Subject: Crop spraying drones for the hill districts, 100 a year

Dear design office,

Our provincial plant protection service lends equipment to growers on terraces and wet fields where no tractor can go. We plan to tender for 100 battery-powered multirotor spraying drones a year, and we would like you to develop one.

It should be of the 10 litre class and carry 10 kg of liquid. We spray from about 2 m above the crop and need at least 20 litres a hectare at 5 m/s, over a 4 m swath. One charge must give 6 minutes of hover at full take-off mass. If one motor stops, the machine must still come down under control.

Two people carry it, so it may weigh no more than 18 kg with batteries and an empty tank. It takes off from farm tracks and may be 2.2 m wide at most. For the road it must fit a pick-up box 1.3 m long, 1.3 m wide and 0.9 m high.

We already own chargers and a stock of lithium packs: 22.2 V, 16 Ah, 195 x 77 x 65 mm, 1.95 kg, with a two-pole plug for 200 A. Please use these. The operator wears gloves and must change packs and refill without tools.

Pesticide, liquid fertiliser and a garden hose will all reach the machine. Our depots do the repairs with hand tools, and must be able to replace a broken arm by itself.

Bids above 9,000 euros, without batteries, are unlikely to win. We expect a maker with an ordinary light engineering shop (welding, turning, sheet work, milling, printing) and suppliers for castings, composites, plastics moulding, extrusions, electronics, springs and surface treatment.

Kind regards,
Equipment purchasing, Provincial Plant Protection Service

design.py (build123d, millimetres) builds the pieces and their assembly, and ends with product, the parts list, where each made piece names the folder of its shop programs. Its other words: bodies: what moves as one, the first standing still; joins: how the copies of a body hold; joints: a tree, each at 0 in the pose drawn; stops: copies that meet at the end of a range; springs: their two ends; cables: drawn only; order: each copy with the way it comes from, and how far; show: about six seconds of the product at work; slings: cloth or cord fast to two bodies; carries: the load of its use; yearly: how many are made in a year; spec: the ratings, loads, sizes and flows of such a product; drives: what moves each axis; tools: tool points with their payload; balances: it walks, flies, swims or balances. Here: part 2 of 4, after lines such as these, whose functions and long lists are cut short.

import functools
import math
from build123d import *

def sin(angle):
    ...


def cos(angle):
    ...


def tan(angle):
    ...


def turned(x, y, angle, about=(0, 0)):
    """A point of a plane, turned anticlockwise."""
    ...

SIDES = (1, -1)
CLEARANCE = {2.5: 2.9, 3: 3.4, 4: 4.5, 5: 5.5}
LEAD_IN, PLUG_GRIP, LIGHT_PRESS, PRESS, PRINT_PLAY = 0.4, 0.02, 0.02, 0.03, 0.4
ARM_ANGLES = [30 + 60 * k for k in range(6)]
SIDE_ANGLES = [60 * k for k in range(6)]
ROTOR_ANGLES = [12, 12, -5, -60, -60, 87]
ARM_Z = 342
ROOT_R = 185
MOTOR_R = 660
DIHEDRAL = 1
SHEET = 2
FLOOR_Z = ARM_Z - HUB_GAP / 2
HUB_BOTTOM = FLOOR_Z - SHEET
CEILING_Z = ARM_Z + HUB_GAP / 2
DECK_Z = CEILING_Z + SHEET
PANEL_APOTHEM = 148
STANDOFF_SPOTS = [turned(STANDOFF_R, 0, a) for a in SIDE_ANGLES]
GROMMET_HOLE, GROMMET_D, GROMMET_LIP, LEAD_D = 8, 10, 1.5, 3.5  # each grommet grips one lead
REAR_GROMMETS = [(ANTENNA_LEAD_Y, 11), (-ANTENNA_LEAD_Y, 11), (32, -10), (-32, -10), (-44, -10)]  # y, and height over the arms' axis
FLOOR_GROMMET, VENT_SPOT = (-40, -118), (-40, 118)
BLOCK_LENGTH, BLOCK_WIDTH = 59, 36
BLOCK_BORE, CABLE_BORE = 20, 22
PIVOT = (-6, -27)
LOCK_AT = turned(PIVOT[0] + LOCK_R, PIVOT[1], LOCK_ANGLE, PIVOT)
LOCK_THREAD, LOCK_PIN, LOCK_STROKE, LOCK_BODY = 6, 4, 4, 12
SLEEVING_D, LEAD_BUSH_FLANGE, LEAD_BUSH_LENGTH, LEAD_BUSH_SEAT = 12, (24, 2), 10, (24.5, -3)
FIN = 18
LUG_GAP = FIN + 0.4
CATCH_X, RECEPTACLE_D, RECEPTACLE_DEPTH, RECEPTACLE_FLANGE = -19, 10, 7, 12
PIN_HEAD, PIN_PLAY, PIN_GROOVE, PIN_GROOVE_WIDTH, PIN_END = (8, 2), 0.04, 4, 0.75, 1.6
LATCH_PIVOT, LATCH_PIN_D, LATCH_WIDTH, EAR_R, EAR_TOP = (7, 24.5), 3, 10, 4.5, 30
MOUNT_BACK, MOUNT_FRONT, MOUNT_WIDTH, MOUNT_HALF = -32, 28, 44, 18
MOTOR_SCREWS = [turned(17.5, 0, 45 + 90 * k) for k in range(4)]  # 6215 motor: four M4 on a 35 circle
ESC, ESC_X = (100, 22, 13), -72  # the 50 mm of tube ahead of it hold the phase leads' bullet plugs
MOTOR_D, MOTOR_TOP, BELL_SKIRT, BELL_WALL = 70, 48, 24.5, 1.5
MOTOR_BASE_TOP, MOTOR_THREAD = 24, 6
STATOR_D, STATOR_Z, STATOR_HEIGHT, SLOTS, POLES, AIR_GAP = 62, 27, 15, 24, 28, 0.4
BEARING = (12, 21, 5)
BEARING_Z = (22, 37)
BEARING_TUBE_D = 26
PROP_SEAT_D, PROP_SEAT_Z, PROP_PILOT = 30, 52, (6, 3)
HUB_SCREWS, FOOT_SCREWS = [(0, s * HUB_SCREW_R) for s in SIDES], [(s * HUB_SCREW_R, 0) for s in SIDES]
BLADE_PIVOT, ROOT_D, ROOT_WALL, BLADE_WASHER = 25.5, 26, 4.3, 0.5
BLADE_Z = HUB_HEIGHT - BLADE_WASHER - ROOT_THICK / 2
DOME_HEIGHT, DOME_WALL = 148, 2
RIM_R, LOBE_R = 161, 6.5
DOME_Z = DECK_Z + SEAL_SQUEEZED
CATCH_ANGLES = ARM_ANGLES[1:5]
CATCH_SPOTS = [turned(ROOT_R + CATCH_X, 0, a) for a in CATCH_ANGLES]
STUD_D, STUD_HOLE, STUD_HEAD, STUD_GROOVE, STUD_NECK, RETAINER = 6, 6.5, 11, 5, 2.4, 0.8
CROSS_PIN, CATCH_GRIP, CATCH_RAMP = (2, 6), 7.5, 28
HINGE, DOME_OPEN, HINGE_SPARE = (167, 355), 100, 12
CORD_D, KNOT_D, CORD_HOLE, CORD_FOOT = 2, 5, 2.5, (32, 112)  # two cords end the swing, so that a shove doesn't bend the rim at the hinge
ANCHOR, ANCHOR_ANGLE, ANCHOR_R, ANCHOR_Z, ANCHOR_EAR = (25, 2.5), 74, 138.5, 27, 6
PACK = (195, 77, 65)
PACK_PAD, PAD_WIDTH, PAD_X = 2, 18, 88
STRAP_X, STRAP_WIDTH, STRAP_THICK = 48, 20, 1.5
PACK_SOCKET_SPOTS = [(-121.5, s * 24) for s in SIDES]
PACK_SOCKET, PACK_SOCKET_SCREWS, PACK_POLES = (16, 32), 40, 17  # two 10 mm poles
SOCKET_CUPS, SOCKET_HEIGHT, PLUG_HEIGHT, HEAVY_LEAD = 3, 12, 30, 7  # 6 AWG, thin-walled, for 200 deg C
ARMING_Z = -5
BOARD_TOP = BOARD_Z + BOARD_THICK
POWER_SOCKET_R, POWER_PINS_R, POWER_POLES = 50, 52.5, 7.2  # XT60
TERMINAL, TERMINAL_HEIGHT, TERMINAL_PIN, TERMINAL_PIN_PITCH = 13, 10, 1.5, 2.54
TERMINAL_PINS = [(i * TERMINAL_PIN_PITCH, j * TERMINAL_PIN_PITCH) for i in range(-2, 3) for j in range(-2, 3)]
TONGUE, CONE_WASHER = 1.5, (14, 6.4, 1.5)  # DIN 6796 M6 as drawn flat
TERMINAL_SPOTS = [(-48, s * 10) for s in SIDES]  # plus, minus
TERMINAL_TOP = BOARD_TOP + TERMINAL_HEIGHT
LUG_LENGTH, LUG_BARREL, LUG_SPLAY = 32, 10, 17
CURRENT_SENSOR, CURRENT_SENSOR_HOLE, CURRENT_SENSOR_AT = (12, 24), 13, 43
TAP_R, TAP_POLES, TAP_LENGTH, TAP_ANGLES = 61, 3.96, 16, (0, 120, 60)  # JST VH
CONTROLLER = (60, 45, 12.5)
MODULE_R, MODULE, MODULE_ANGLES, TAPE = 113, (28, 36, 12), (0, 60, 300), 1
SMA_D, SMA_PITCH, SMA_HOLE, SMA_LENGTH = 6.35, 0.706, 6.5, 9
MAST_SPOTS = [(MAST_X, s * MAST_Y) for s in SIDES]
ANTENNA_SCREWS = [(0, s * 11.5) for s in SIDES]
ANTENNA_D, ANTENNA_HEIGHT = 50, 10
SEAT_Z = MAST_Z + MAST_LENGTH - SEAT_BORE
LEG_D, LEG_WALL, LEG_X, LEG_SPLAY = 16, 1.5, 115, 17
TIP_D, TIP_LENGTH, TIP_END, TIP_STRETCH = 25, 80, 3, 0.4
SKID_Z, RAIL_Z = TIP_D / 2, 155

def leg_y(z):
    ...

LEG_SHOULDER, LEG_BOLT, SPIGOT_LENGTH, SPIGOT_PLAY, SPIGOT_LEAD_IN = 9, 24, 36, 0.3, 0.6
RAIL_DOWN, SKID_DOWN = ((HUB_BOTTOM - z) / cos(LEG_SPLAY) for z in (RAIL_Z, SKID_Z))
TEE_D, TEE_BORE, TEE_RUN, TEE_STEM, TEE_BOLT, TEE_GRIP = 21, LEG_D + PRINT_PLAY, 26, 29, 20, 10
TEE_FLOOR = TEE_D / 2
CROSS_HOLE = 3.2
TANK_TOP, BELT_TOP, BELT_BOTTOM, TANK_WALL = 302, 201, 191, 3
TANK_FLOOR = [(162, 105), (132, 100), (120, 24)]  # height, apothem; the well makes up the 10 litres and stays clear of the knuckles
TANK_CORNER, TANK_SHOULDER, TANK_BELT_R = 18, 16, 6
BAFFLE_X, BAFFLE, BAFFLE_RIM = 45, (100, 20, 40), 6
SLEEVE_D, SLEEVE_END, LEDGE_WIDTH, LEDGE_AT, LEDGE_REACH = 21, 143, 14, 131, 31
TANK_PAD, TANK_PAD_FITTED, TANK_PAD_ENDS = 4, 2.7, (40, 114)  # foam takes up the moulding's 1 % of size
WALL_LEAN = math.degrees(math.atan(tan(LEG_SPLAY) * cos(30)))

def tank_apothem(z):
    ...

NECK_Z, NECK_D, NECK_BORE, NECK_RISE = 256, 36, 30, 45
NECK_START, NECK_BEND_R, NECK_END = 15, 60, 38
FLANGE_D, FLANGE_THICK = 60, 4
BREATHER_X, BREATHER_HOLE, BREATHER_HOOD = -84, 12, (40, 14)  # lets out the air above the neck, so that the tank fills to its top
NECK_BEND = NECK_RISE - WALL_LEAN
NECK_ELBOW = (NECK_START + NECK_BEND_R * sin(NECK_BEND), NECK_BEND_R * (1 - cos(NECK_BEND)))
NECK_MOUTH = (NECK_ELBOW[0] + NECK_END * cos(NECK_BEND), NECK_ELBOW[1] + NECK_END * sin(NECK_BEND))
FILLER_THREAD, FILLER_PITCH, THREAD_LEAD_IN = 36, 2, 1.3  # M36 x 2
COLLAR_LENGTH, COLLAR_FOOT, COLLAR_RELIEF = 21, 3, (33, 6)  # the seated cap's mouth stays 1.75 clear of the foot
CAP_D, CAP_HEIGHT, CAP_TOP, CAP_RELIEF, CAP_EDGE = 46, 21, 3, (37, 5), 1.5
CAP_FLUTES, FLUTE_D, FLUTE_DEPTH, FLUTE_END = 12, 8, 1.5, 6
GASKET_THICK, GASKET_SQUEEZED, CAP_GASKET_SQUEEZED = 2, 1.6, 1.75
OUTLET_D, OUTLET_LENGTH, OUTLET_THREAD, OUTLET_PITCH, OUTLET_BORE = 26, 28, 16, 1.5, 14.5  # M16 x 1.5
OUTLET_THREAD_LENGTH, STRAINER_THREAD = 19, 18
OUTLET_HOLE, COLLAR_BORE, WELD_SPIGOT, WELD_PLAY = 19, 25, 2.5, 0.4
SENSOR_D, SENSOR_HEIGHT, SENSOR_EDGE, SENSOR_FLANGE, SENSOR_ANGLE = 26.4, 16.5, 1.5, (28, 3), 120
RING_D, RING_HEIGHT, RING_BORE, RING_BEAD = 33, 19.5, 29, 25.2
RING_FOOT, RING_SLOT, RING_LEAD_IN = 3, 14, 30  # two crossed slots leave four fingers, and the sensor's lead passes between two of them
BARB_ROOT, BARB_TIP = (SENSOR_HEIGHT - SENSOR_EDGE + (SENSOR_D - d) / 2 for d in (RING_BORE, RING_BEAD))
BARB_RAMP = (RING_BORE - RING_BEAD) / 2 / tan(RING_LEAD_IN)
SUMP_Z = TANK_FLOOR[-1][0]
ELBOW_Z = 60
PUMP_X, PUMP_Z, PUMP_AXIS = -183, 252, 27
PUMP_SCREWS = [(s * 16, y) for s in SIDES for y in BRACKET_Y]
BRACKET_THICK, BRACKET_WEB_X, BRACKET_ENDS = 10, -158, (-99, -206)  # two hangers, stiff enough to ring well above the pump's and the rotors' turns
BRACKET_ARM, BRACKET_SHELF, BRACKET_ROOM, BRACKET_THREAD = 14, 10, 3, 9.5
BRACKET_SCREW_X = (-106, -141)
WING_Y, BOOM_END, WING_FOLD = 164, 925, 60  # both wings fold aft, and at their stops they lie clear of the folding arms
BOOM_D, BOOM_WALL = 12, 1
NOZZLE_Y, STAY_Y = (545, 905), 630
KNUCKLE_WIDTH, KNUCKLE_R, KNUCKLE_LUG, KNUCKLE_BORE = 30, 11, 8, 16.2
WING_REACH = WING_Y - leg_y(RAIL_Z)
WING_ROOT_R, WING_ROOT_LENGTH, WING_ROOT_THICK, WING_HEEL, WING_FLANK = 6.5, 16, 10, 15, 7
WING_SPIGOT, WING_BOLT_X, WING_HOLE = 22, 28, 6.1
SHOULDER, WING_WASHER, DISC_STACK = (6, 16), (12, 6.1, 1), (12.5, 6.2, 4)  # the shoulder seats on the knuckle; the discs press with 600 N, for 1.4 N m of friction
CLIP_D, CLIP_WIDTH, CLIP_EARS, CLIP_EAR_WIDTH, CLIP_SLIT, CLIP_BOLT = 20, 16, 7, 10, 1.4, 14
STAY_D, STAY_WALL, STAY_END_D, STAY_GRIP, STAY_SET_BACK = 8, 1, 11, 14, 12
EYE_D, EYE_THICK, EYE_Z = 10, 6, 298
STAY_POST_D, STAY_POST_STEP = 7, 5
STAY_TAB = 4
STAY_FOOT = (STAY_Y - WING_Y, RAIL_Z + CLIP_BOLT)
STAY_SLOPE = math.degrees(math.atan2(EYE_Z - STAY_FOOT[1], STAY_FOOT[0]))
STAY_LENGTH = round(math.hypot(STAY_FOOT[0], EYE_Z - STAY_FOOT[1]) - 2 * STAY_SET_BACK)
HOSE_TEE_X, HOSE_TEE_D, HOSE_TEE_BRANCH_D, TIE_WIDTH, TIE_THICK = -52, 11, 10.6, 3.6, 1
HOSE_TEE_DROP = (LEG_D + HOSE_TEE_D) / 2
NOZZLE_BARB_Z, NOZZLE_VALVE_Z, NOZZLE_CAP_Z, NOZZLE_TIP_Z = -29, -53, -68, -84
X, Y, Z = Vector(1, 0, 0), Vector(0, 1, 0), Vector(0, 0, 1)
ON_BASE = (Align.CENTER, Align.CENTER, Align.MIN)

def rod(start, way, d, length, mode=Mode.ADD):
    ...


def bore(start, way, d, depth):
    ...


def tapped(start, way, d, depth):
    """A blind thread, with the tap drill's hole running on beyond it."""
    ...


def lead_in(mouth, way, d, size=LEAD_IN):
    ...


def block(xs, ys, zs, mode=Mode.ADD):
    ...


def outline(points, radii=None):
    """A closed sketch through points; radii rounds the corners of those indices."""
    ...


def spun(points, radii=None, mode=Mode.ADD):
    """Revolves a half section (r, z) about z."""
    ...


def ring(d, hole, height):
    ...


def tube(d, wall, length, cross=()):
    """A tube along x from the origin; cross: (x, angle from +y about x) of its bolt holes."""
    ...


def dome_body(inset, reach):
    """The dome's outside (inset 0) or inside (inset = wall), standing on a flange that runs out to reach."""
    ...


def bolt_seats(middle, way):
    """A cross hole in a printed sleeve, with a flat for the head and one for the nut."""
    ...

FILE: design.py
def make_tee():
    """One tube runs through along x; the other stands in the stem, along z."""
    with BuildPart() as tee:
        rod((-TEE_RUN / 2, 0, 0), X, TEE_D, TEE_RUN)
        rod((0, 0, 0), Z, TEE_D - 0.4, TEE_STEM)
        bore((-TEE_RUN / 2, 0, 0), X, TEE_BORE, TEE_RUN)
        bore((0, 0, TEE_FLOOR), Z, TEE_BORE, TEE_STEM)
        bore((0, 0, 0), Z, LEG_D - 2 * LEG_WALL, TEE_STEM)
        bolt_seats((0, 0, 0), Y)
        bolt_seats((0, 0, TEE_BOLT), X)
        lead_in((0, 0, TEE_STEM), -Z, TEE_BORE)
        for s in SIDES:
            lead_in((s * TEE_RUN / 2, 0, 0), -X * s, TEE_BORE)
    return tee.part


def make_skid_tip():
    grip = LEG_D / 2 - TIP_STRETCH
    with BuildPart() as tip:
        spun([(LEG_D / 2 + 0.5, 0), (TIP_D / 2, 0), (TIP_D / 2, TIP_LENGTH), (0, TIP_LENGTH), (0, TIP_LENGTH - TIP_END), (grip, TIP_LENGTH - TIP_END), (grip, 1.5)], {1: 1.5, 2: 2.5})
    return tip.part


# ---------------------------------------------------------------- tank

@functools.cache
def tank_body(inset=0):
    """The tank's envelope, or the room in it; heights from the sump."""
    levels = [(TANK_TOP, tank_apothem(TANK_TOP)), (BELT_TOP, tank_apothem(BELT_TOP)), (BELT_BOTTOM, tank_apothem(BELT_TOP)), *TANK_FLOOR]
    section = outline([(-50, TANK_TOP), *((a, z) for z, a in levels), (-50, SUMP_Z)]).face()
    if inset:
        section = offset(section, -inset, kind=Kind.INTERSECTION, mode=Mode.PRIVATE)
    corners = sorted(((v.Y - SUMP_Z, v.X) for v in section.vertices() if v.X > 0), reverse=True)
    with BuildPart() as body:
        for z, apothem in corners:
            with BuildSketch(Plane.XY.offset(z)) as plan:
                RegularPolygon(apothem, 6, major_radius=False, rotation=30)
                fillet(plan.vertices(), TANK_CORNER - inset)
        loft(ruled=True)
        for (z, _), radius in zip(corners[:4:2], (TANK_SHOULDER, TANK_BELT_R)):
            fillet([e for e in body.edges() if abs((e @ 0).Z - z) < 0.01 and abs((e @ 1).Z - z) < 0.01], radius - inset)
    return body.part


def baffles(grown=0):
    """Two pockets sunk into the top, which hang into the liquid and break its slosh."""
    length, width, depth = BAFFLE
    with BuildPart() as pockets:
        with BuildSketch(Plane.XY.offset(TANK_TOP - SUMP_Z - depth - grown)):
            with GridLocations(2 * BAFFLE_X, 0, 2, 1):
                SlotOverall(length + 2 * grown, width - 5 + 2 * grown, rotation=90)
        extrude(amount=depth + grown + 1, taper=-3)
        fillet(pockets.edges().group_by(Axis.Z)[0], 6 + grown)
    return pockets.part


def tank_blank(inset=0):
    with BuildPart() as blank:
        add(tank_body(inset))
        add(baffles(inset), mode=Mode.SUBTRACT)
        fillet([edge for rim in blank.faces().sort_by(Axis.Z)[-1].inner_wires() for edge in rim.edges()], BAFFLE_RIM - inset)
    return blank.part


NECK_SEAT = (tank_apothem(NECK_Z), 0, NECK_Z - SUMP_Z)
NECK_WAY = Vector(cos(WALL_LEAN), 0, sin(WALL_LEAN))


def make_tank():
    with BuildPart() as tank:
        add(tank_blank())
        add(tank_blank(TANK_WALL), mode=Mode.SUBTRACT)
        bore(Vector(NECK_SEAT) + NECK_WAY, -NECK_WAY, NECK_BORE, 2 * TANK_WALL)
        bore((0, 0, -1), Z, OUTLET_HOLE, 2 * TANK_WALL)
        bore((BREATHER_X, 0, TANK_TOP - SUMP_Z), -Z, BREATHER_HOLE, 2 * TANK_WALL)
    return tank.part


def make_neck_flange():
    """Centres the neck on its hole and spreads a hand's force over the tank's wall."""
    with BuildPart() as flange:
        Cylinder(FLANGE_D / 2, FLANGE_THICK, align=ON_BASE)
        rod((0, 0, -WELD_SPIGOT), Z, NECK_BORE - WELD_PLAY, FLANGE_THICK + 2 * WELD_SPIGOT)
        Hole(COLLAR_BORE / 2)
    return flange.part


MOUTH_AT, MOUTH_WAY = Vector(NECK_MOUTH[0], 0, NECK_MOUTH[1]), Vector(cos(NECK_BEND), 0, sin(NECK_BEND))


def make_filler_neck():
    with BuildPart() as neck:
        with BuildLine(Plane.XZ):
            Line((0, 0), (NECK_START, 0))
            RadiusArc((NECK_START, 0), NECK_ELBOW, -NECK_BEND_R)
            Line(NECK_ELBOW, NECK_MOUTH)
        with BuildSketch(Plane.YZ):
            Circle(NECK_D / 2)
            Circle(NECK_BORE / 2, mode=Mode.SUBTRACT)
        sweep()
    return neck.part


def make_filler_collar():
    r, relief_r, spigot_r, thread_from = FILLER_THREAD / 2, COLLAR_RELIEF[0] / 2, (NECK_BORE - WELD_PLAY) / 2, COLLAR_FOOT + COLLAR_RELIEF[1]
    with BuildPart() as collar:
        spun([(COLLAR_BORE / 2, -WELD_SPIGOT), (spigot_r, -WELD_SPIGOT), (spigot_r, 0), (NECK_D / 2, 0), (NECK_D / 2, COLLAR_FOOT), (relief_r, COLLAR_FOOT), (relief_r, thread_from),
              (r, thread_from), (r, COLLAR_LENGTH - THREAD_LEAD_IN), (r - THREAD_LEAD_IN, COLLAR_LENGTH), (COLLAR_BORE / 2, COLLAR_LENGTH)])
    return collar.part


FLUTES = [turned((CAP_D + FLUTE_D) / 2 - FLUTE_DEPTH, 0, 360 * k / CAP_FLUTES) for k in range(CAP_FLUTES)]


def make_filler_cap():
    r, floor = FILLER_THREAD / 2, CAP_HEIGHT - CAP_TOP
    with BuildPart() as cap:
        spun([(r, 0), (CAP_D / 2 - 0.5, 0), (CAP_D / 2, 0.5), (CAP_D / 2, CAP_HEIGHT - CAP_EDGE), (CAP_D / 2 - CAP_EDGE, CAP_HEIGHT), (0, CAP_HEIGHT), (0, floor),
              (CAP_RELIEF[0] / 2, floor), (CAP_RELIEF[0] / 2, floor - CAP_RELIEF[1]), (r, floor - CAP_RELIEF[1])])
        for x, y in FLUTES:
            bore((x, y, FLUTE_END), Z, FLUTE_D, CAP_HEIGHT)
    return cap.part


def make_cap_gasket():
    return ring(CAP_RELIEF[0] - 0.4, COLLAR_BORE, GASKET_THICK)


def make_outlet():
    with BuildPart() as outlet:
        rod((0, 0, 0), -Z, OUTLET_D, OUTLET_LENGTH)
        chamfer(outlet.edges().sort_by(Axis.Z)[0], 1)
        rod((0, 0, 0), Z, OUTLET_HOLE - WELD_PLAY, WELD_SPIGOT)
        Hole(OUTLET_BORE / 2)
        bore((0, 0, -OUTLET_LENGTH), Z, OUTLET_THREAD, OUTLET_THREAD_LENGTH)
    return outlet.part


def make_outlet_gasket():
    return ring(OUTLET_D - 2, OUTLET_THREAD + 0.2, GASKET_THICK)


def make_sensor_ring():
    """Welded under the tank. The barbs of its four fingers snap over the level sensor's chamfered edge and hold it against the wall."""
    r, bead_r = RING_BORE / 2, RING_BEAD / 2
    with BuildPart() as piece:
        spun([(r, 0), (RING_D / 2, 0), (RING_D / 2, RING_HEIGHT), (r, RING_HEIGHT), (bead_r, RING_HEIGHT - BARB_RAMP), (bead_r, BARB_TIP), (r, BARB_ROOT)])
        with Locations((0, 0, RING_FOOT)):
            for angle in (0, 90):
                Box(RING_D, RING_SLOT, RING_HEIGHT, rotation=(0, 0, angle), align=ON_BASE, mode=Mode.SUBTRACT)
    return piece.part


def leg_frame(sx, sy):
    """Origin where the leg's axis meets the hub, z up the leg, y outward."""
    return Pos(sx * LEG_X, sy * leg_y(HUB_BOTTOM), HUB_BOTTOM) * Rot(0, 0, 0 if sy > 0 else 180) * Rot(LEG_SPLAY, 0, 0)


TO_TANK = math.degrees(math.atan2(cos(30), sin(30) * cos(LEG_SPLAY))) + 180  # about a leg, square to the tank's wall


@functools.cache
def make_tank_bracket_a():
    """A sleeve on the leg with a seat for a foam pad, and a ledge. The ledges carry the tank, and the pads press on its taper and hold it down."""
    seat, top = SLEEVE_D / 2, 4 - TANK_PAD_ENDS[0]
    rib = outline([(0, top), (seat, top), (seat, -LEDGE_AT), (LEDGE_REACH, -LEDGE_AT), (LEDGE_REACH, -SLEEVE_END), (0, -SLEEVE_END)])
    with BuildPart() as piece:
        extrude(Rot(0, 0, TO_TANK) * (Plane.XZ * rib), amount=LEDGE_WIDTH / 2, both=True)
        add(tank_body().moved(leg_frame(1, 1).inverse() * Pos(0, 0, SUMP_Z)), mode=Mode.SUBTRACT)
        rod((0, 0, -LEG_SHOULDER - 1), -Z, SLEEVE_D - 0.4, SLEEVE_END - LEG_SHOULDER - 1)
        bore((0, 0, 0), -Z, TEE_BORE, SLEEVE_END)
        lead_in((0, 0, -LEG_SHOULDER - 1), -Z, TEE_BORE)
        bolt_seats((0, 0, -LEG_BOLT), X)
    return piece.part


def make_tank_bracket_b():
    with BuildPart() as piece:
        add(make_tank_bracket_a())
        mirror(about=Plane.YZ, mode=Mode.REPLACE)
    return piece.part


def make_tank_pad():
    with BuildPart() as pad:
        with BuildSketch():
            RectangleRounded(TANK_PAD_ENDS[1] - TANK_PAD_ENDS[0], LEDGE_WIDTH, 2)
        extrude(amount=TANK_PAD)
    return pad.part


def make_pump_bracket():
    """A hanger from plate, whose web leans with the tank's wall. It lies flat: x as the hub's, y up from the hub's underside."""
    shelf, (inboard, outboard) = PUMP_Z - HUB_BOTTOM, BRACKET_ENDS
    heel, knee = ((-tank_apothem(HUB_BOTTOM + y) - BRACKET_ROOM, y) for y in (shelf - BRACKET_SHELF, -BRACKET_ARM))
    side = outline([(inboard, 0), (BRACKET_WEB_X, 0), (BRACKET_WEB_X, shelf), (outboard, shelf), (outboard, heel[1]), heel, knee, (inboard, knee[1])], {1: 4, 2: 1, 4: 2, 5: 4, 6: 8, 7: 2})
    with BuildPart() as piece:
        extrude(side, amount=BRACKET_THICK, dir=Z)
        for x in BRACKET_SCREW_X:
            tapped((x, 0, BRACKET_THICK / 2), -Y, 4, BRACKET_THREAD)
        for x, _ in PUMP_SCREWS[::2]:
            bore((PUMP_X + x, shelf, BRACKET_THICK / 2), -Y, CLEARANCE[4], BRACKET_SHELF)
    return piece.part


# ---------------------------------------------------------------- boom

LUG_SOLE = WING_ROOT_THICK / 2 + WING_WASHER[2]
KNUCKLE_TOP = LUG_SOLE + KNUCKLE_LUG


def make_knuckle():
    """Sits on the rail (along x) and holds out the lug that a wing turns on."""
    wall, tip = WING_REACH - WING_ROOT_R, WING_REACH + WING_ROOT_R + 0.5
    with BuildPart() as piece:
        side = outline([(-KNUCKLE_R, KNUCKLE_TOP), (tip, KNUCKLE_TOP), (tip, LUG_SOLE), (wall, LUG_SOLE), (wall, -KNUCKLE_R), (-KNUCKLE_R, -KNUCKLE_R)], {0: 7, 1: 3, 4: 3, 5: 7})
        extrude(Plane.YZ * side, amount=KNUCKLE_WIDTH / 2, both=True)
        bore((-KNUCKLE_WIDTH, 0, 0), X, KNUCKLE_BORE, 2 * KNUCKLE_WIDTH)
        bore((0, 0, KNUCKLE_TOP), -Z, CROSS_HOLE, 3 * KNUCKLE_R)
        bore((0, WING_REACH, 0), Z, 5, KNUCKLE_TOP)
        for s in SIDES:
            lead_in((s * KNUCKLE_WIDTH / 2, 0, 0), -X * s, KNUCKLE_BORE)
    return piece.part


def make_wing_root():
    """Its heel meets the knuckle when the wing is spread, and its flank when it is folded."""
    r, flare = WING_ROOT_R, 90 - WING_FOLD
    flank = lambda x: -r / cos(flare) - x * tan(flare)
    with BuildPart() as piece:
        plan = outline([(-r, flank(-r)), (WING_FLANK, flank(WING_FLANK)), (WING_ROOT_LENGTH, -r), (WING_ROOT_LENGTH, r), (0, WING_HEEL), (-r, WING_HEEL)], {0: r + 0.3, 1: 2, 4: 5})
        extrude(plan, amount=WING_ROOT_THICK / 2, both=True)
        rod((WING_ROOT_LENGTH, 0, 0), X, BOOM_D - 2 * BOOM_WALL - SPIGOT_PLAY, WING_SPIGOT)
        chamfer(piece.faces().sort_by(Axis.X)[-1].edges(), SPIGOT_LEAD_IN)
        Hole(WING_HOLE / 2)
        bore((WING_BOLT_X, 0, BOOM_D), -Z, CROSS_HOLE, 2 * BOOM_D)
    return piece.part


BOOM_LENGTH = BOOM_END - WING_Y - WING_ROOT_LENGTH
BOOM_HOLES = [(WING_BOLT_X - WING_ROOT_LENGTH, 90)]


def make_boom_tube():
    return tube(BOOM_D, BOOM_WALL, BOOM_LENGTH, BOOM_HOLES)


def make_boom_clip():
    """A slit collar with its ears down; the screw that draws it shut also holds a nozzle or the stay."""
    with BuildPart() as clip:
        rod((-CLIP_WIDTH / 2, 0, 0), X, CLIP_D, CLIP_WIDTH)
        block((-CLIP_EAR_WIDTH / 2, CLIP_EAR_WIDTH / 2), (-CLIP_EARS / 2, CLIP_EARS / 2), (0, -CLIP_BOLT - 4))
        bore((-CLIP_WIDTH, 0, 0), X, BOOM_D, 2 * CLIP_WIDTH)
        block((-CLIP_WIDTH, CLIP_WIDTH), (-CLIP_SLIT / 2, CLIP_SLIT / 2), (0, -CLIP_D), Mode.SUBTRACT)
        bore((0, -CLIP_D, -CLIP_BOLT), Y, CLEARANCE[3], 2 * CLIP_D)
    return clip.part


def make_stay():
    return tube(STAY_D, STAY_WALL, STAY_LENGTH)


def make_stay_eye():
    way = Vector(cos(STAY_SLOPE), 0, -sin(STAY_SLOPE))
    with BuildPart() as eye:
        Cylinder(EYE_D / 2, EYE_THICK)
        rod(way * 2, way, EYE_THICK - 1.5, STAY_SET_BACK - 4)
        with Locations(Plane(way * 6, z_dir=way)):
            Cone(EYE_THICK / 2, STAY_END_D / 2, STAY_SET_BACK - 6, align=ON_BASE)
        rod(way * STAY_SET_BACK, way, STAY_END_D, STAY_GRIP)
        bore(way * STAY_SET_BACK, way, STAY_D + PRINT_PLAY, STAY_GRIP)
        bore((0, 0, -EYE_THICK / 2), -Z, EYE_D - 1, 2)
        bore((0, 0, -EYE_THICK), Z, STAY_POST_STEP + PRINT_PLAY, 2 * EYE_THICK)
    return eye.part


def make_stay_foot():
    """Origin on its bolt; the stay leaves along x, and the tab lies beside the clip's ears."""
    near, far = CLIP_EARS / 2, CLIP_EARS / 2 + STAY_TAB
    with BuildPart() as foot:
        rod((0, near, 0), Y, 7.6, STAY_TAB)
        extrude(outline([(0, near), (7.5, near), (7.5, -3), (STAY_SET_BACK, -3), (STAY_SET_BACK, 4), (8, far), (0, far)]), amount=3.4, both=True)
        rod((STAY_SET_BACK - 2, 0, 0), X, STAY_END_D, STAY_GRIP + 2)
        bore((STAY_SET_BACK - 0.5, 0, 0), X, STAY_D + PRINT_PLAY, STAY_GRIP + 1)
        bore((0, 0, 0), Y, CLEARANCE[3], 2 * far)
    return foot.part


STAY_POST_LENGTH = HUB_BOTTOM - EYE_Z + EYE_THICK / 2 + PRINT_PLAY
STAY_POST_NECK = EYE_THICK + 2 * PRINT_PLAY


def make_stay_post():
    with BuildPart() as post:
        Cylinder(STAY_POST_STEP / 2, STAY_POST_NECK, align=ON_BASE)
        rod((0, 0, STAY_POST_NECK), Z, STAY_POST_D, STAY_POST_LENGTH - STAY_POST_NECK)
        Hole(CROSS_HOLE / 2)
    return post.part


# ---------------------------------------------------------------- bought units

def make_motor_base():
    """The 6215 outrunner's foot and bearing tube. All motor parts have their origin on the arm tube's axis."""
    seat, top = BEARING[1] / 2, BEARING_Z[1] + BEARING[2]
    with BuildPart() as base:
        spun([(seat, MOUNT_HALF), (29, MOUNT_HALF), (MOTOR_D / 2, MOTOR_BASE_TOP - 1.5), (MOTOR_D / 2, MOTOR_BASE_TOP), (22, MOTOR_BASE_TOP), (22, MOTOR_BASE_TOP + 1), (BEARING_TUBE_D / 2 + 1.5, MOTOR_BASE_TOP + 1),
              (BEARING_TUBE_D / 2 + 1.5, STATOR_Z), (BEARING_TUBE_D / 2, STATOR_Z), (BEARING_TUBE_D / 2, top), (seat, top), (seat, BEARING_Z[1]), (seat - 1, BEARING_Z[1]),
              (seat - 1, BEARING_Z[0] + BEARING[2]), (seat, BEARING_Z[0] + BEARING[2])])
        for x, y in MOTOR_SCREWS:
            bore((x, y, MOUNT_HALF), Z, 4, MOTOR_THREAD + 1)
    return base.part


def make_motor_stator():
    r, middle = STATOR_D / 2, STATOR_Z + STATOR_HEIGHT / 2
    with BuildPart() as stator:
        with Locations((0, 0, middle)):
            Cylinder(21, STATOR_HEIGHT)
            Cylinder(BEARING_TUBE_D / 2, STATOR_HEIGHT, mode=Mode.SUBTRACT)
            with PolarLocations(24.6, SLOTS):
                Box(8.4, 4.8, STATOR_HEIGHT + 3)
            with PolarLocations(r - 1.3, SLOTS):
                Box(2.2, 6.2, STATOR_HEIGHT)
    return stator.part


def make_motor_bell():
    r, shaft, roof = MOTOR_D / 2, BEARING[0] / 2, MOTOR_TOP - 2.5
    low, high = BEARING_Z[0], BEARING_Z[1] + BEARING[2]
    with BuildPart() as bell:
        spun([(0, low - 2.5), (shaft + 1.2, low - 2.5), (shaft + 1.2, low), (shaft, low), (shaft, high), (shaft + 1.2, high), (shaft + 1.2, high + 1.5), (PROP_SEAT_D / 2, high + 1.5), (PROP_SEAT_D / 2 + 2, roof),
              (r - BELL_WALL, roof), (r - BELL_WALL, BELL_SKIRT), (r, BELL_SKIRT), (r, MOTOR_TOP - 1.5), (r - 1.5, MOTOR_TOP), (PROP_SEAT_D / 2, MOTOR_TOP), (PROP_SEAT_D / 2, PROP_SEAT_Z),
              (PROP_PILOT[0] / 2 - 0.02, PROP_SEAT_Z), (PROP_PILOT[0] / 2 - 0.02, PROP_SEAT_Z + PROP_PILOT[1]), (0, PROP_SEAT_Z + PROP_PILOT[1])])
        with BuildSketch(Plane.XY.offset(roof - 0.5)):
            with PolarLocations(26, 6, start_angle=30):
                SlotOverall(16, 7, rotation=90)
        extrude(amount=4, mode=Mode.SUBTRACT)
        for x, y in HUB_SCREWS + FOOT_SCREWS:
            bore((x, y, PROP_SEAT_Z), -Z, 3, 7)
    return bell.part


def make_motor_magnets():
    inner, outer = STATOR_D / 2 + AIR_GAP, MOTOR_D / 2 - BELL_WALL
    with BuildPart() as magnets:
        with BuildSketch(Plane.XY.offset(STATOR_Z)):
            Circle(outer)
            Circle(inner, mode=Mode.SUBTRACT)
            with PolarLocations(inner, POLES):
                Rectangle(3, 1.2, mode=Mode.SUBTRACT)
        extrude(amount=STATOR_HEIGHT)
    return magnets.part


def make_bearing_outer():
    return ring(BEARING[1], 15.1, BEARING[2])


def make_bearing_inner():
    return ring(14.9, BEARING[0], BEARING[2])


def case(size, corner=3, edge=1):
    with BuildPart() as piece:
        Box(*size, align=ON_BASE)
        fillet(piece.edges().filter_by(Axis.Z), corner)
        if edge:
            chamfer(piece.edges().group_by(Axis.Z)[-1], edge)
    return piece.part


def make_speed_controller():
    return case(ESC, 2, 0)


def make_flight_controller():
    with BuildPart() as unit:
        add(case(CONTROLLER, 4))
        with Locations((0, 0, CONTROLLER[2])):
            Box(30, 26, 1, mode=Mode.SUBTRACT)
    return unit.part


def make_pack():
    with BuildPart() as pack:
        Box(*PACK, align=ON_BASE)
        fillet(pack.edges(), 4)
    return pack.part


def make_pack_strap():
    """Round both packs and under the deck; origin on the deck."""
    low, high = -SHEET, PACK_PAD + PACK[2]
    with BuildPart() as strap:
        with BuildSketch(Plane.YZ):
            with Locations((0, (low + high) / 2)):
                RectangleRounded(2 * (PACK[1] + STRAP_THICK), high - low + 2 * STRAP_THICK, 1 + STRAP_THICK)
                RectangleRounded(2 * PACK[1], high - low, 1, mode=Mode.SUBTRACT)
        extrude(amount=STRAP_WIDTH / 2, both=True)
    return strap.part


def make_pack_socket():
    """Origin on the face that bears on the sheet; its solder cups pass through."""
    with BuildPart() as socket:
        with BuildSketch():
            RectangleRounded(PACK_SOCKET[0], PACK_SOCKET_SCREWS + 7, 3)
        extrude(amount=5)
        with Locations((0, 0, -SOCKET_CUPS)):
            Box(*PACK_SOCKET, SOCKET_CUPS + SOCKET_HEIGHT, align=ON_BASE)
        Box(PACK_SOCKET[0] - 2, PACK_SOCKET[1] - 2, SOCKET_HEIGHT, align=ON_BASE, mode=Mode.SUBTRACT)
        for s in SIDES:
            bore((0, s * PACK_SOCKET_SCREWS / 2, 0), Z, 3, 5)
    return socket.part


def make_pack_plug():
    with BuildPart() as plug:
        Box(PACK_SOCKET[0] - 2 + 2 * PLUG_GRIP, PACK_SOCKET[1] - 2, SOCKET_HEIGHT, align=ON_BASE)
        with Locations((0, 0, SOCKET_HEIGHT)):
            add(case((*PACK_SOCKET, PLUG_HEIGHT - SOCKET_HEIGHT), 3))
    return plug.part


def make_arming_plug():
    with BuildPart() as plug:
        add(make_pack_plug())
        with Locations(Pos(0, 0, PLUG_HEIGHT) * Rot(0, 90, 0)):
            Torus(PACK_POLES / 2, HEAVY_LEAD / 2)
    return plug.part


def make_power_socket():
    """XT60PW; origin on the board, mouth toward +x."""
    with BuildPart() as socket:
        block((0, 18), (-7.8, 7.8), (0, 8.3))
        block((10, 18), (-6.8, 6.8), (1, 7.3), Mode.SUBTRACT)
    return socket.part


def make_power_plug():
    with BuildPart() as plug:
        block((10, 18), (-6.8 - PLUG_GRIP, 6.8 + PLUG_GRIP), (1, 7.3))
        block((18, 32), (-7.8, 7.8), (0, 8.3))
    return plug.part


def make_terminal():
    """The corners of its square pins bite into the plated holes."""
    with BuildPart() as terminal:
        add(case((TERMINAL, TERMINAL, TERMINAL_HEIGHT), 1, 0))
        bore((0, 0, TERMINAL_HEIGHT), -Z, 6, TERMINAL_HEIGHT - 1)
        with BuildSketch():
            with Locations(*TERMINAL_PINS):
                RegularPolygon(TERMINAL_PIN / 2 + PRESS, 4, rotation=45)
        extrude(amount=-3.5)
    return terminal.part


LUG_AXIS = TONGUE - LUG_BARREL / 2


def make_cable_lug():
    """Origin under its eye; the barrel hangs below the tongue, and the lead leaves toward -x."""
    with BuildPart() as lug:
        Cylinder(6, TONGUE, align=ON_BASE)
        block((0, -16), (-4, 4), (0, TONGUE))
        rod((-12, 0, LUG_AXIS), -X, LUG_BARREL, LUG_LENGTH - 12)
        Hole(CONE_WASHER[1] / 2)
    return lug.part


def make_terminal_boot():
    """Origin as the lug's; it grips the washer."""
    with BuildPart() as boot:
        spun([(CONE_WASHER[0] / 2 - 0.2, 0), (8.5, 0), (8.5, 8.5), (0, 8.5), (0, 7), (CONE_WASHER[0] / 2 - 0.2, 7)], {2: 2})
        block((0, -10), (-4.2, 4.2), (0, TONGUE + 0.1), Mode.SUBTRACT)
    return boot.part


def make_current_sensor():
    """Origin on the lead that passes through it."""
    length, width = CURRENT_SENSOR
    with BuildPart() as sensor:
        block((-length / 2, length / 2), (-width / 2, width / 2), (FLOOR_Z - TERMINAL_TOP - LUG_AXIS, width / 2))
        fillet(sensor.edges().filter_by(Axis.X).group_by(Axis.Z)[-1], 8)
        bore((-length, 0, 0), X, CURRENT_SENSOR_HOLE, 2 * length)
    return sensor.part

def make_tap_plug():
    """Header and plug, mated; origin between the pins."""
    with BuildPart() as tap:
        block((-1, TAP_LENGTH), (-4.3, 4.3), (0, 8.5))
        block((5, TAP_LENGTH - 1), (-2, 2), (8.5, 10.5))
    return tap.part


def make_bay_vent():
    """Origin on the floor's underside."""
    with BuildPart() as vent:
        add(make_grommet())
        rod((0, 0, -GROMMET_LIP), -Z, GROMMET_D, 2)
    return vent.part


def make_lead_bush():
    """Origin under its flange; the sleeving bends over its rounded mouth."""
    r, bore_r, (flange_d, flange) = BLOCK_BORE / 2 + 0.2, SLEEVING_D / 2, LEAD_BUSH_FLANGE
    with BuildPart() as bush:
        spun([(bore_r, -LEAD_BUSH_LENGTH), (r - 1, -LEAD_BUSH_LENGTH), (r, 1.5 - LEAD_BUSH_LENGTH), (r, 0), (flange_d / 2, 0), (flange_d / 2, flange), (bore_r, flange)], {6: 4.5})
    return bush.part


LUG_WIDTH = (BLOCK_WIDTH - LUG_GAP) / 2


def make_lock_body():
    """Origin on the lug's outer face, z outward."""
    with BuildPart() as body:
        with BuildSketch():
            RegularPolygon(3.5, 6, major_radius=False)
        extrude(amount=LOCK_BODY)
        rod((0, 0, 0), -Z, LOCK_THREAD, LUG_WIDTH - 0.3)
        Hole(1.3)
        bore((0, 0, 0), -Z, LOCK_PIN + 0.06, LUG_WIDTH)
    return body.part


def make_lock_pin():
    """Drawn back, as it rides on the flank of the spread arm's tongue."""
    head = LOCK_BODY + LOCK_STROKE
    with BuildPart() as pin:
        rod((0, 0, 0), -Z, LOCK_PIN, (BLOCK_WIDTH - FIN) / 2)
        chamfer(pin.edges().sort_by(Axis.Z)[0], LEAD_IN)
        rod((0, 0, 0), Z, 2.5, head)
        rod((0, 0, head), Z, 6, 5)
        with Locations(Pos(0, 0, head + 9.5) * Rot(90, 0, 0)):
            Torus(7, 0.8)
    return pin.part


def make_catch_stud():
    """Origin under the dome's rim; shut, with its wing and its cross pin along y."""
    r, groove_r, tip = STUD_D / 2, STUD_GROOVE / 2, -CATCH_GRIP - CROSS_PIN[0] - 1
    with BuildPart() as stud:
        spun([(0, tip), (STUD_NECK / 2, tip), (STUD_NECK / 2, -2 * RETAINER), (r, -2 * RETAINER), (r, -RETAINER), (groove_r, -RETAINER), (groove_r, 0), (r, 0), (r, DOME_WALL), (STUD_HEAD / 2, DOME_WALL), (STUD_HEAD / 2, 4), (0, 4)])
        rod((0, -CROSS_PIN[1] / 2, -CATCH_GRIP - CROSS_PIN[0] / 2), Y, *CROSS_PIN)
        extrude(Plane.YZ * outline([(-5, 4), (5, 4), (8, 12), (-8, 12)], {2: 2.5, 3: 2.5}), amount=1.25, both=True)
    return stud.part


def make_catch_receptacle():
    """Origin as the stud's. Its flange stands on the root block and sets the seal's squeeze; the cross pin rides down its ramps and draws the dome down."""
    seat, slot, reach = CEILING_Z - DOME_Z, STUD_NECK / 2 + 0.3, CROSS_PIN[1] / 2 + 0.2
    with BuildPart() as receptacle:
        rod((0, 0, seat), Z, RECEPTACLE_FLANGE, -seat - RETAINER)
        rod((0, 0, seat), -Z, RECEPTACLE_D + 0.08, RECEPTACLE_DEPTH)
        bore((0, 0, 0), -Z, STUD_D + 1, 2)
        bore((0, 0, -CATCH_GRIP), -Z, STUD_D + 1, 4)
        block((-reach, reach), (-slot, slot), (0, -CATCH_GRIP), Mode.SUBTRACT)
        ramp = Plane.XZ * outline([(0, -CATCH_GRIP), (-reach, -CATCH_GRIP), (-reach, reach * tan(CATCH_RAMP) - CATCH_GRIP)])
        for s in SIDES:
            extrude(Rot(0, 0, 90 - 90 * s) * ramp, amount=reach, dir=Y * s, mode=Mode.SUBTRACT)
    return receptacle.part


def make_cord_anchor():
    """Its soft back takes the shape of the dome's wall. Origin as the dome's."""
    (width, thick), middle = ANCHOR, ANCHOR_Z + ANCHOR_EAR / 2
    with BuildPart() as anchor:
        block((0, RIM_R), (-width / 2, width / 2), (middle - width / 2, middle + width / 2))
        add(dome_body(DOME_WALL, RIM_R).moved(Pos(-thick, 0, 0)), mode=Mode.SUBTRACT)
        block((ANCHOR_R - 3.5, RIM_R), (-4, 4), (ANCHOR_Z, ANCHOR_Z + ANCHOR_EAR))
        add(dome_body(DOME_WALL, RIM_R), mode=Mode.INTERSECT)
        bore((ANCHOR_R, 0, ANCHOR_Z), Z, CORD_HOLE, ANCHOR_EAR)
    return anchor.part


def make_dome_cord(side):
    """Knotted above its anchor and under the deck; the slack lies on the deck in a hairpin. Origin as the dome's."""
    (x, y), (foot_x, foot_y), deck, bend = turned(ANCHOR_R, 0, ANCHOR_ANGLE), CORD_FOOT, DECK_Z - DOME_Z, 2
    open_x, open_z = turned(x, ANCHOR_Z, -DOME_OPEN, (HINGE[0], HINGE[1] - DOME_Z))
    taut, lying, lane = math.dist((open_x, y, open_z), (foot_x, foot_y, deck)), deck + CORD_D, foot_y + 12
    turn = (x + foot_x + math.hypot(y - lane, ANCHOR_Z - deck) + lane - foot_y - bend - taut) / 2
    top, end = ANCHOR_Z + ANCHOR_EAR + CORD_D, deck - SHEET - CORD_D - 0.2
    points = [(x, y, top), (x, y, ANCHOR_Z - 4), (x, lane, lying), (turn, lane, lying), (turn, foot_y, lying), (foot_x, foot_y, lying), (foot_x, foot_y, end)]
    points = [Vector(px, side * py, pz) for px, py, pz in points]
    with BuildPart() as cord:
        with BuildLine():
            FilletPolyline(*points, radius=bend)
        with BuildSketch(Plane(points[0], z_dir=Z)):
            Circle(CORD_D / 2)
        sweep()
        with Locations(points[0], points[-1]):
            Sphere(KNOT_D / 2)
    return cord.part


def aerial(d, length):
    """On its SMA bulkhead; origin on the deck."""
    with BuildPart() as piece:
        spun([(0, -SMA_LENGTH), (SMA_D / 2, -SMA_LENGTH), (SMA_D / 2, 0), (5, 0), (5, 14), (d / 2, 18), (d / 2, length), (0, length)], {6: d / 2 - 1})
    return piece.part


def make_aerial_nut():
    with BuildPart() as piece:
        with BuildSketch():
            RegularPolygon(4, 6, major_radius=False)
        extrude(amount=2)
        Hole(SMA_D / 2)
    return piece.part


def make_grommet():
    """Origin on one face of the sheet."""
    r, lip, bore_r = GROMMET_HOLE / 2, GROMMET_D / 2, LEAD_D / 2
    with BuildPart() as grommet:
        spun([(bore_r, -GROMMET_LIP), (lip, -GROMMET_LIP), (lip, 0), (r, 0), (r, SHEET), (lip, SHEET), (lip, SHEET + GROMMET_LIP), (bore_r, SHEET + GROMMET_LIP)])
    return grommet.part


def make_antenna():
    r = ANTENNA_D / 2
    with BuildPart() as antenna:
        spun([(0, 0), (r - 4, 0), (r, 2.5), (r, 6), (r - 10, ANTENNA_HEIGHT), (0, ANTENNA_HEIGHT)], {2: 1.5, 3: 1.5, 4: 20})
        for x, y in ANTENNA_SCREWS:
            bore((x, y, 0), Z, 2.5, 4.5)
    return antenna.part


PUMP_INLET = (Vector(-8, -68, 41), Vector(0.5, -0.3, -0.8).normalized())
METER_AT = Vector(-24, -32, 40)
METER_OUTLET = (Vector(-12, -16, -2), Vector(0.4, -0.7, -0.6).normalized())


# Barbs are drawn with the end of their hose on them
def barb(start, way, d, length):
    rod(start, way, d, length)
    bore(start, way, d - 2.5, length)


def make_pump():
    """Diaphragm head at -y, motor at +y; origin under its foot."""
    with BuildPart() as pump:
        block((-24, 24), (-61, -16), (0, 52))
        fillet(pump.edges().filter_by(Axis.Y).group_by(Axis.Z)[-1], 9)
        block((-22, 22), (-16, 30), (0, 9))
        rod((0, -16, PUMP_AXIS), Y, 46, 78)
        chamfer(pump.faces().sort_by(Axis.Y)[-1].edges(), 3)
        for x in (-17, 17):
            for z in (8, 30):
                rod((x, -61, z), -Y, 5.5, 2)
        at, way = PUMP_INLET
        rod((at.X, -61, at.Z), -Y, 15, 14)
        barb(at, way, 9, 18)
        bore(METER_AT, X, 10, 8)
        bore((0, -40, PUMP_AXIS), Y, 6.1, 102)
        bore((0, -37, PUMP_AXIS), Y, 24, 12)
        bore((0, 2, PUMP_AXIS), Y, 28, 42)
        for x, y in PUMP_SCREWS:
            bore((x, y, 0), Z, 4, 7.5)
    return pump.part


def make_pump_rotor():
    """Shaft, magnet and the eccentric that works the diaphragm; along z."""
    with BuildPart() as rotor:
        rod((0, 0, -39.9), Z, 6, 101)
        rod((2, 0, -35), Z, 17, 8)
        rod((0, 0, 4), Z, 27, 38)
    return rotor.part


def make_flow_meter():
    with BuildPart() as meter:
        block((-22, 0), (-13, 13), (-13, 13))
        fillet(meter.edges().filter_by(Axis.X), 5)
        rod((0, 0, 0), X, 10, 7)
        at, way = METER_OUTLET
        rod((at.X, -10, at.Z), -Y, 12, 11)
        barb(at, way, 7, 15)
        bore((7, 0, 0), -X, 6, 20)
    return meter.part


STRAINER_LENGTH = 17
ELBOW_DROP = SUMP_Z - OUTLET_LENGTH - GASKET_SQUEEZED - STRAINER_LENGTH - ELBOW_Z


def make_strainer():
    with BuildPart() as strainer:
        spun([(5, STRAINER_THREAD), (OUTLET_THREAD / 2, STRAINER_THREAD), (OUTLET_THREAD / 2, 0), (12.5, 0), (12.5, -8), (10, -10), (10, -STRAINER_LENGTH), (6, -STRAINER_LENGTH), (6, -8), (5, -8)])
    return strainer.part


def make_elbow():
    with BuildPart() as elbow:
        rod((0, 0, 8), -Z, 12, 8)
        with BuildSketch():
            RegularPolygon(7, 6, major_radius=False)
        extrude(amount=-6)
        rod((0, 0, -6), -Z, 13, ELBOW_DROP)
        rod((0, 0, -ELBOW_DROP), -X, 11, 14)
        rod((-14, 0, -ELBOW_DROP), -X, 15, 12)
        bore((0, 0, 8), -Z, 8, ELBOW_DROP + 12)
        bore((0, 0, -ELBOW_DROP), -X, 7.5, 26)
    return elbow.part


def make_level_sensor():
    with BuildPart() as sensor:
        Cylinder(SENSOR_D / 2, SENSOR_HEIGHT, align=ON_BASE)
        chamfer(sensor.edges().sort_by(Axis.Z)[-1], SENSOR_EDGE)
        Cylinder(SENSOR_FLANGE[0] / 2, SENSOR_FLANGE[1], align=ON_BASE)
    return sensor.part


def make_breather():
    """Origin on the tank's top; the air passes under a domed hood."""
    r, (hood_d, height) = BREATHER_HOLE / 2 + 0.3, BREATHER_HOOD
    with BuildPart() as breather:
        spun([(2, 8), (2, -TANK_WALL - 4), (r - 1, -TANK_WALL - 4), (r + 1, -TANK_WALL), (r, -TANK_WALL), (r, 0), (10, 0), (10, 2.5), (6, 2.5), (6, 10), (hood_d / 2 - 8, 10), (hood_d / 2 - 2, 4),
              (hood_d / 2 - 2, 1.5), (hood_d / 2, 1.5), (hood_d / 2, height), (0, height), (0, 8)], {14: 11})
        bore((-8, 0, 6), X, 3, 16)
    return breather.part


def make_boom_cap():
    with BuildPart() as cap:
        r = BOOM_D / 2 - BOOM_WALL + PRESS
        spun([(0, -8), (r - 0.6, -8), (r, -7), (r, 0), (BOOM_D / 2, 0), (BOOM_D / 2, 2.5), (0, 2.5)], {5: 1.5})
    return cap.part


def make_hose_tee():
    with BuildPart() as tee:
        rod((0, -16, 0), Y, HOSE_TEE_D, 32)
        rod((0, 0, 0), -X, HOSE_TEE_BRANCH_D, 16)
        bore((0, -16, 0), Y, 6, 32)
        bore((0, 0, 0), -X, 5.8, 16)
    return tee.part


def make_cable_tie():
    """Round the rail and the hose tee's branch; origin on the branch's axis."""
    rail_r, branch_r = LEG_D / 2, HOSE_TEE_BRANCH_D / 2
    lean = math.degrees(math.asin((rail_r - branch_r) / HOSE_TEE_DROP))
    with BuildPart() as tie:
        for more, mode in ((TIE_THICK, Mode.ADD), (0, Mode.SUBTRACT)):
            low, high = ([(s * (r + more) * cos(lean), z - (r + more) * sin(lean)) for s in SIDES] for r, z in ((branch_r, 0), (rail_r, HOSE_TEE_DROP)))
            with BuildSketch(Plane.YZ):
                with BuildLine():
                    ThreePointArc(low[0], (0, -branch_r - more), low[1])
                    Line(low[1], high[1])
                    ThreePointArc(high[1], (0, HOSE_TEE_DROP + rail_r + more), high[0])
                    Line(high[0], low[0])
                make_face()
            extrude(amount=TIE_WIDTH / 2, both=True, mode=mode)
        block((-2.5, 2.5), (-2.5, 2.5), (-branch_r - TIE_THICK / 2, -branch_r - 4.5))
    return tie.part


def nozzle_body(barbs):
    """Origin on the boom's axis; the drip stop faces +x, and the tab lies beside the clip's ears."""
    with BuildPart() as body:
        block((-5, 5), (CLIP_EARS / 2, CLIP_EARS / 2 + STAY_TAB), (-CLIP_BOLT + 3.5, NOZZLE_BARB_Z))
        with BuildSketch(Plane.YZ):
            with Locations((0, NOZZLE_BARB_Z)):
                Circle(10)
                SlotOverall(33, 10)
        extrude(amount=8, both=True)
        rod((0, 0, NOZZLE_BARB_Z), -Z, 14, NOZZLE_BARB_Z - NOZZLE_CAP_Z + 6)
        rod((-9, 0, NOZZLE_VALVE_Z), X, 20, 22)
        rod((13, 0, NOZZLE_VALVE_Z), X, 25, 13)
        for s in barbs:
            rod((0, 0, NOZZLE_BARB_Z), X * s, 7, 22)
            bore((0, 0, NOZZLE_BARB_Z), X * s, 4.5, 22)
        bore((0, 0, NOZZLE_BARB_Z + 3), -Z, 6, 60)
        bore((0, 0, -CLIP_BOLT), Y, CROSS_HOLE, 10)
    return body.part


def make_valve_button():
    with BuildPart() as button:
        rod((26, 0, NOZZLE_VALVE_Z), X, 14, 3)
        chamfer(button.faces().sort_by(Axis.X)[-1].edges(), 1)
    return button.part


def make_nozzle_cap():
    with BuildPart() as cap:
        rod((0, 0, NOZZLE_CAP_Z), -Z, 21, NOZZLE_CAP_Z - NOZZLE_TIP_Z)
        block((-2, 2), (-14.5, 14.5), (NOZZLE_CAP_Z - 3, NOZZLE_TIP_Z))
        bore((0, 0, NOZZLE_CAP_Z), -Z, 14, 9)
        bore((0, 0, NOZZLE_CAP_Z), -Z, 9, 20)
    return cap.part


def make_nozzle_tip():
    top, bottom = NOZZLE_CAP_Z - 6, NOZZLE_TIP_Z - 3
    with BuildPart() as tip:
        spun([(3, top), (7, top), (7, top - 3), (4.5, top - 3), (4.5, bottom), (0.6, bottom), (0.6, bottom + 2), (3, bottom + 4)])
        block((-6, 6), (-0.8, 0.8), (bottom, bottom + 1.2), Mode.SUBTRACT)
    return tip.part


# ---------------------------------------------------------------- standard parts

KEY = {2.5: 1.5, 3: 2, 4: 2.5, 5: 3, 6: 4}
FLATS = {3: 5.5, 4: 7, 5: 8}


def key_socket(top, flats, depth):
    with BuildSketch(Plane.XY.offset(top)) as socket:
        RegularPolygon(flats / 2, 6, major_radius=False)
    extrude(socket.sketch, amount=-depth, mode=Mode.SUBTRACT)


@functools.cache
def button_screw(d, length):
    r, height = 0.95 * d, 0.55 * d
    with BuildPart() as screw:
        spun([(0, -length), (d / 2, -length), (d / 2, 0), (r, 0), (r, 0.2 * height), (0.72 * r, 0.72 * height), (0.42 * r, height), (0, height)])
        key_socket(height, KEY[d], 0.6 * height)
    return screw.part


@functools.cache
def cap_screw(d, length):
    with BuildPart() as screw:
        Cylinder((1.5 * d + 1) / 2, d, align=ON_BASE)
        rod((0, 0, 0), -Z, d, length)
        key_socket(d, KEY[d] + 0.5, 0.55 * d)
    return screw.part


@functools.cache
def nut(d, height, collar=0):
    with BuildPart() as piece:
        with BuildSketch():
            RegularPolygon(FLATS[d] / 2, 6, major_radius=False)
        extrude(amount=height)
        if collar:
            rod((0, 0, height), Z, 0.94 * FLATS[d], collar)
        Hole(d / 2)
    return piece.part


def set_screw(d, length):
    with BuildPart() as screw:
        rod((0, 0, 0), -Z, d, length)
        chamfer(screw.edges().sort_by(Axis.Z)[0], 0.12 * d)
        key_socket(0, d / 2, d / 2)
    return screw.part


def make_shoulder_screw():
    """ISO 7379; origin under the head."""
    d, length = SHOULDER
    with BuildPart() as screw:
        Cylinder(5, 4.5, align=ON_BASE)
        rod((0, 0, 0), -Z, d - 0.02, length)
        rod((0, 0, -length), -Z, 5, 9.5)
        key_socket(4.5, KEY[5], 2.5)
    return screw.part


def make_thumb_screw():
    with BuildPart() as screw:
        Cylinder(5, 4, align=ON_BASE)
        rod((0, 0, 0), -Z, 3, 6)
    return screw.part


def make_pin_clip():
    with BuildPart() as clip:
        add(ring(9, PIN_GROOVE, 0.7))
        block((0, 5), (-1.7, 1.7), (0, 1), Mode.SUBTRACT)
    return clip.part


def dowel(d, length):
    with BuildPart() as pin:
        Cylinder(d / 2, length, align=ON_BASE)
        chamfer(pin.edges().filter_by(GeomType.CIRCLE), 0.3)
    return pin.part


# ---------------------------------------------------------------- where each copy stands

HOME = Location()


def facing(frame, point, way):
    """A place in a frame with its z along way: for a screw, the way that its head faces."""
    return frame * Location(Plane(point, z_dir=way))


def point_of(frame, point=(0, 0, 0)):
    return [round(v, 4) for v in (frame * Pos(*point)).position]


def way_of(frame, way):
    return [round(v, 6) for v in ((frame * Pos(*way)).position - frame.position).normalized()]


def level(spots, z, way=Z):
    return [facing(HOME, (x, y, z), way) for x, y in spots]


FOLD_AT = Pos(PIVOT[0], 0, PIVOT[1])
ROOTS = [Rot(0, 0, a) * Pos(ROOT_R, 0, ARM_Z) for a in ARM_ANGLES]
ARMS = [root * FOLD_AT * Rot(0, -DIHEDRAL, 0) * FOLD_AT.inverse() for root in ROOTS]
LATCHES = [arm * Pos(LATCH_PIVOT[0], 0, LATCH_PIVOT[1]) for arm in ARMS]
MOTORS = [arm * Pos(MOTOR_R - ROOT_R, 0, 0) for arm in ARMS]
ROTORS = [motor * Rot(0, 0, turn - a) for motor, turn, a in zip(MOTORS, ROTOR_ANGLES, ARM_ANGLES)]
HUBS = [rotor * Pos(0, 0, PROP_SEAT_Z) for rotor in ROTORS]
BLADES = [hub * Rot(0, 0, half) * Pos(BLADE_PIVOT, 0, BLADE_Z) for hub in HUBS for half in (0, 180)]
PANELS = [Rot(0, 0, a) * Pos(PANEL_APOTHEM - SHEET / 2, 0, ARM_Z) * Location(Plane.YZ) for a in SIDE_ANGLES]
POWER_SOCKETS = [Rot(0, 0, a) * Pos(POWER_SOCKET_R, 0, BOARD_TOP) for a in ARM_ANGLES]
TAPS = [Rot(0, 0, a) * Pos(TAP_R, 0, BOARD_TOP) for a in TAP_ANGLES]
MODULES = [Rot(0, 0, a) * Pos(MODULE_R, 0, FLOOR_Z + TAPE) for a in MODULE_ANGLES]
LUGS = [Pos(x, y, TERMINAL_TOP) * Rot(0, 0, -s * LUG_SPLAY) for (x, y), s in zip(TERMINAL_SPOTS, SIDES)]
SENSED = LUGS[0] * Pos(-CURRENT_SENSOR_AT, 0, LUG_AXIS)
PACK_SOCKETS = [Pos(x, y, DECK_Z) for x, y in PACK_SOCKET_SPOTS]
ARMING = PANELS[3] * Pos(0, ARMING_Z, SHEET) * Rot(0, 0, 90)
LOCKS = [root * Location(Plane((LOCK_AT[0], BLOCK_WIDTH / 2, LOCK_AT[1]), x_dir=X, z_dir=Y)) for root in ROOTS]
CATCHES = [Pos(x, y, DOME_Z) * Rot(0, 0, a) for (x, y), a in zip(CATCH_SPOTS, CATCH_ANGLES)]
DOME_HINGE = Pos(HINGE[0], 0, HINGE[1])
SEATS = [Pos(x, y, SEAT_Z) for x, y in MAST_SPOTS]
CORNERS = [(sx, sy) for sy in SIDES for sx in SIDES]
LEGS = [leg_frame(*corner) for corner in CORNERS]
FLANKS = [leg_frame(0, sy) for sy in SIDES]
RAIL_TEES = [leg * Location(Plane((0, 0, -RAIL_DOWN), x_dir=Z, z_dir=-X * sx * sy)) for leg, (sx, sy) in zip(LEGS, CORNERS)]
SKID_TEES = [leg * Pos(0, 0, -SKID_DOWN) for leg in LEGS]
OUTWARD = [X * sx * sy for sx, sy in CORNERS]
TANK = Pos(0, 0, SUMP_Z)
NECK = TANK * Pos(*NECK_SEAT) * Rot(0, -WALL_LEAN, 0) * Pos(FLANGE_THICK, 0, 0)
FLOOR_OUTER, FLOOR_INNER = (Vector(apothem, 0, z) for z, apothem in TANK_FLOOR[1:])
SENSOR = Rot(0, 0, SENSOR_ANGLE) * Location(Plane((FLOOR_OUTER + FLOOR_INNER) / 2, x_dir=Y, z_dir=Y.cross(FLOOR_OUTER - FLOOR_INNER)))
COLLAR = facing(NECK, MOUTH_AT, MOUTH_WAY)
CAP = COLLAR * Pos(0, 0, COLLAR_LENGTH + CAP_GASKET_SQUEEZED + CAP_TOP - CAP_HEIGHT)
STRAINER = TANK * Pos(0, 0, -OUTLET_LENGTH - GASKET_SQUEEZED)
ELBOW = STRAINER * Pos(0, 0, -STRAINER_LENGTH)
PUMP = Pos(PUMP_X, 0, PUMP_Z)
METER = PUMP * Pos(METER_AT)
HOSE_TEE = Pos(HOSE_TEE_X, -leg_y(RAIL_Z), RAIL_Z - HOSE_TEE_DROP)
KNUCKLES = [Pos(0, sy * leg_y(RAIL_Z), RAIL_Z) * Rot(0, 0, 90 - 90 * sy) for sy in SIDES]
WINGS = [Pos(0, sy * WING_Y, RAIL_Z) * Rot(0, 0, 90 * sy) for sy in SIDES]
EYES = [wing * Pos(0, 0, EYE_Z - RAIL_Z) for wing in WINGS]
STAY_CLIPS = [wing * Pos(STAY_FOOT[0], 0, 0) * Rot(180, 0, 0) for wing in WINGS]
NOZZLES = [wing * Pos(y - WING_Y, 0, 0) * Rot(0, 0, turn) for wing in WINGS for y, turn in zip(NOZZLE_Y, (180, 0))]
POST_Z = HUB_BOTTOM - STAY_POST_LENGTH

# Bolts that pass through a tube and take a lock nut: frame, the middle of the grip, the way that the head faces, half the grip
CROSS_BOLTS = {
    "Leg": [(leg, (0, 0, -LEG_BOLT), out, TEE_GRIP) for leg, out in zip(LEGS, OUTWARD)],
    "Rail": [(tee, (0, 0, TEE_BOLT), X, TEE_GRIP) for tee in RAIL_TEES],
    "Rail tee": [(leg, (0, 0, -RAIL_DOWN), Y, TEE_GRIP) for leg in LEGS],
    "Skid": [(tee, (0, 0, 0), Y, TEE_GRIP) for tee in SKID_TEES],
    "Skid tee": [(tee, (0, 0, TEE_BOLT), out, TEE_GRIP) for tee, out in zip(SKID_TEES, OUTWARD)],
    "Knuckle": [(knuckle, (0, 0, (KNUCKLE_TOP - KNUCKLE_R) / 2), Z, (KNUCKLE_TOP + KNUCKLE_R) / 2) for knuckle in KNUCKLES],
    "Boom": [(wing, (WING_BOLT_X, 0, 0), Z, BOOM_D / 2) for wing in WINGS],
    "Nozzle": [(clip, (0, STAY_TAB / 2, -CLIP_BOLT), -Y, (CLIP_EARS + STAY_TAB) / 2) for clip in NOZZLES],
    "Stay": [(clip, (0, STAY_TAB / 2, -CLIP_BOLT), -Y, (CLIP_EARS + STAY_TAB) / 2) for clip in STAY_CLIPS],
}

PLACES = {
    "Lower plate": [Pos(0, 0, HUB_BOTTOM)],
    "Upper plate": [Pos(0, 0, CEILING_Z)],
    "Side panel": PANELS[1:3] + PANELS[4:],
    "Front panel": [PANELS[0]],
    "Rear panel": [PANELS[3]],
    "Grommet": level([FLOOR_GROMMET], HUB_BOTTOM) + [PANELS[3] * Pos(-y, z, 0) for y, z in REAR_GROMMETS],
    "Bay vent": level([VENT_SPOT], HUB_BOTTOM),
    "Standoff": level(STANDOFF_SPOTS, FLOOR_Z),
    "Standoff screw": level(STANDOFF_SPOTS, HUB_BOTTOM, -Z) + level(STANDOFF_SPOTS, DECK_Z),
    "Root block": ROOTS,
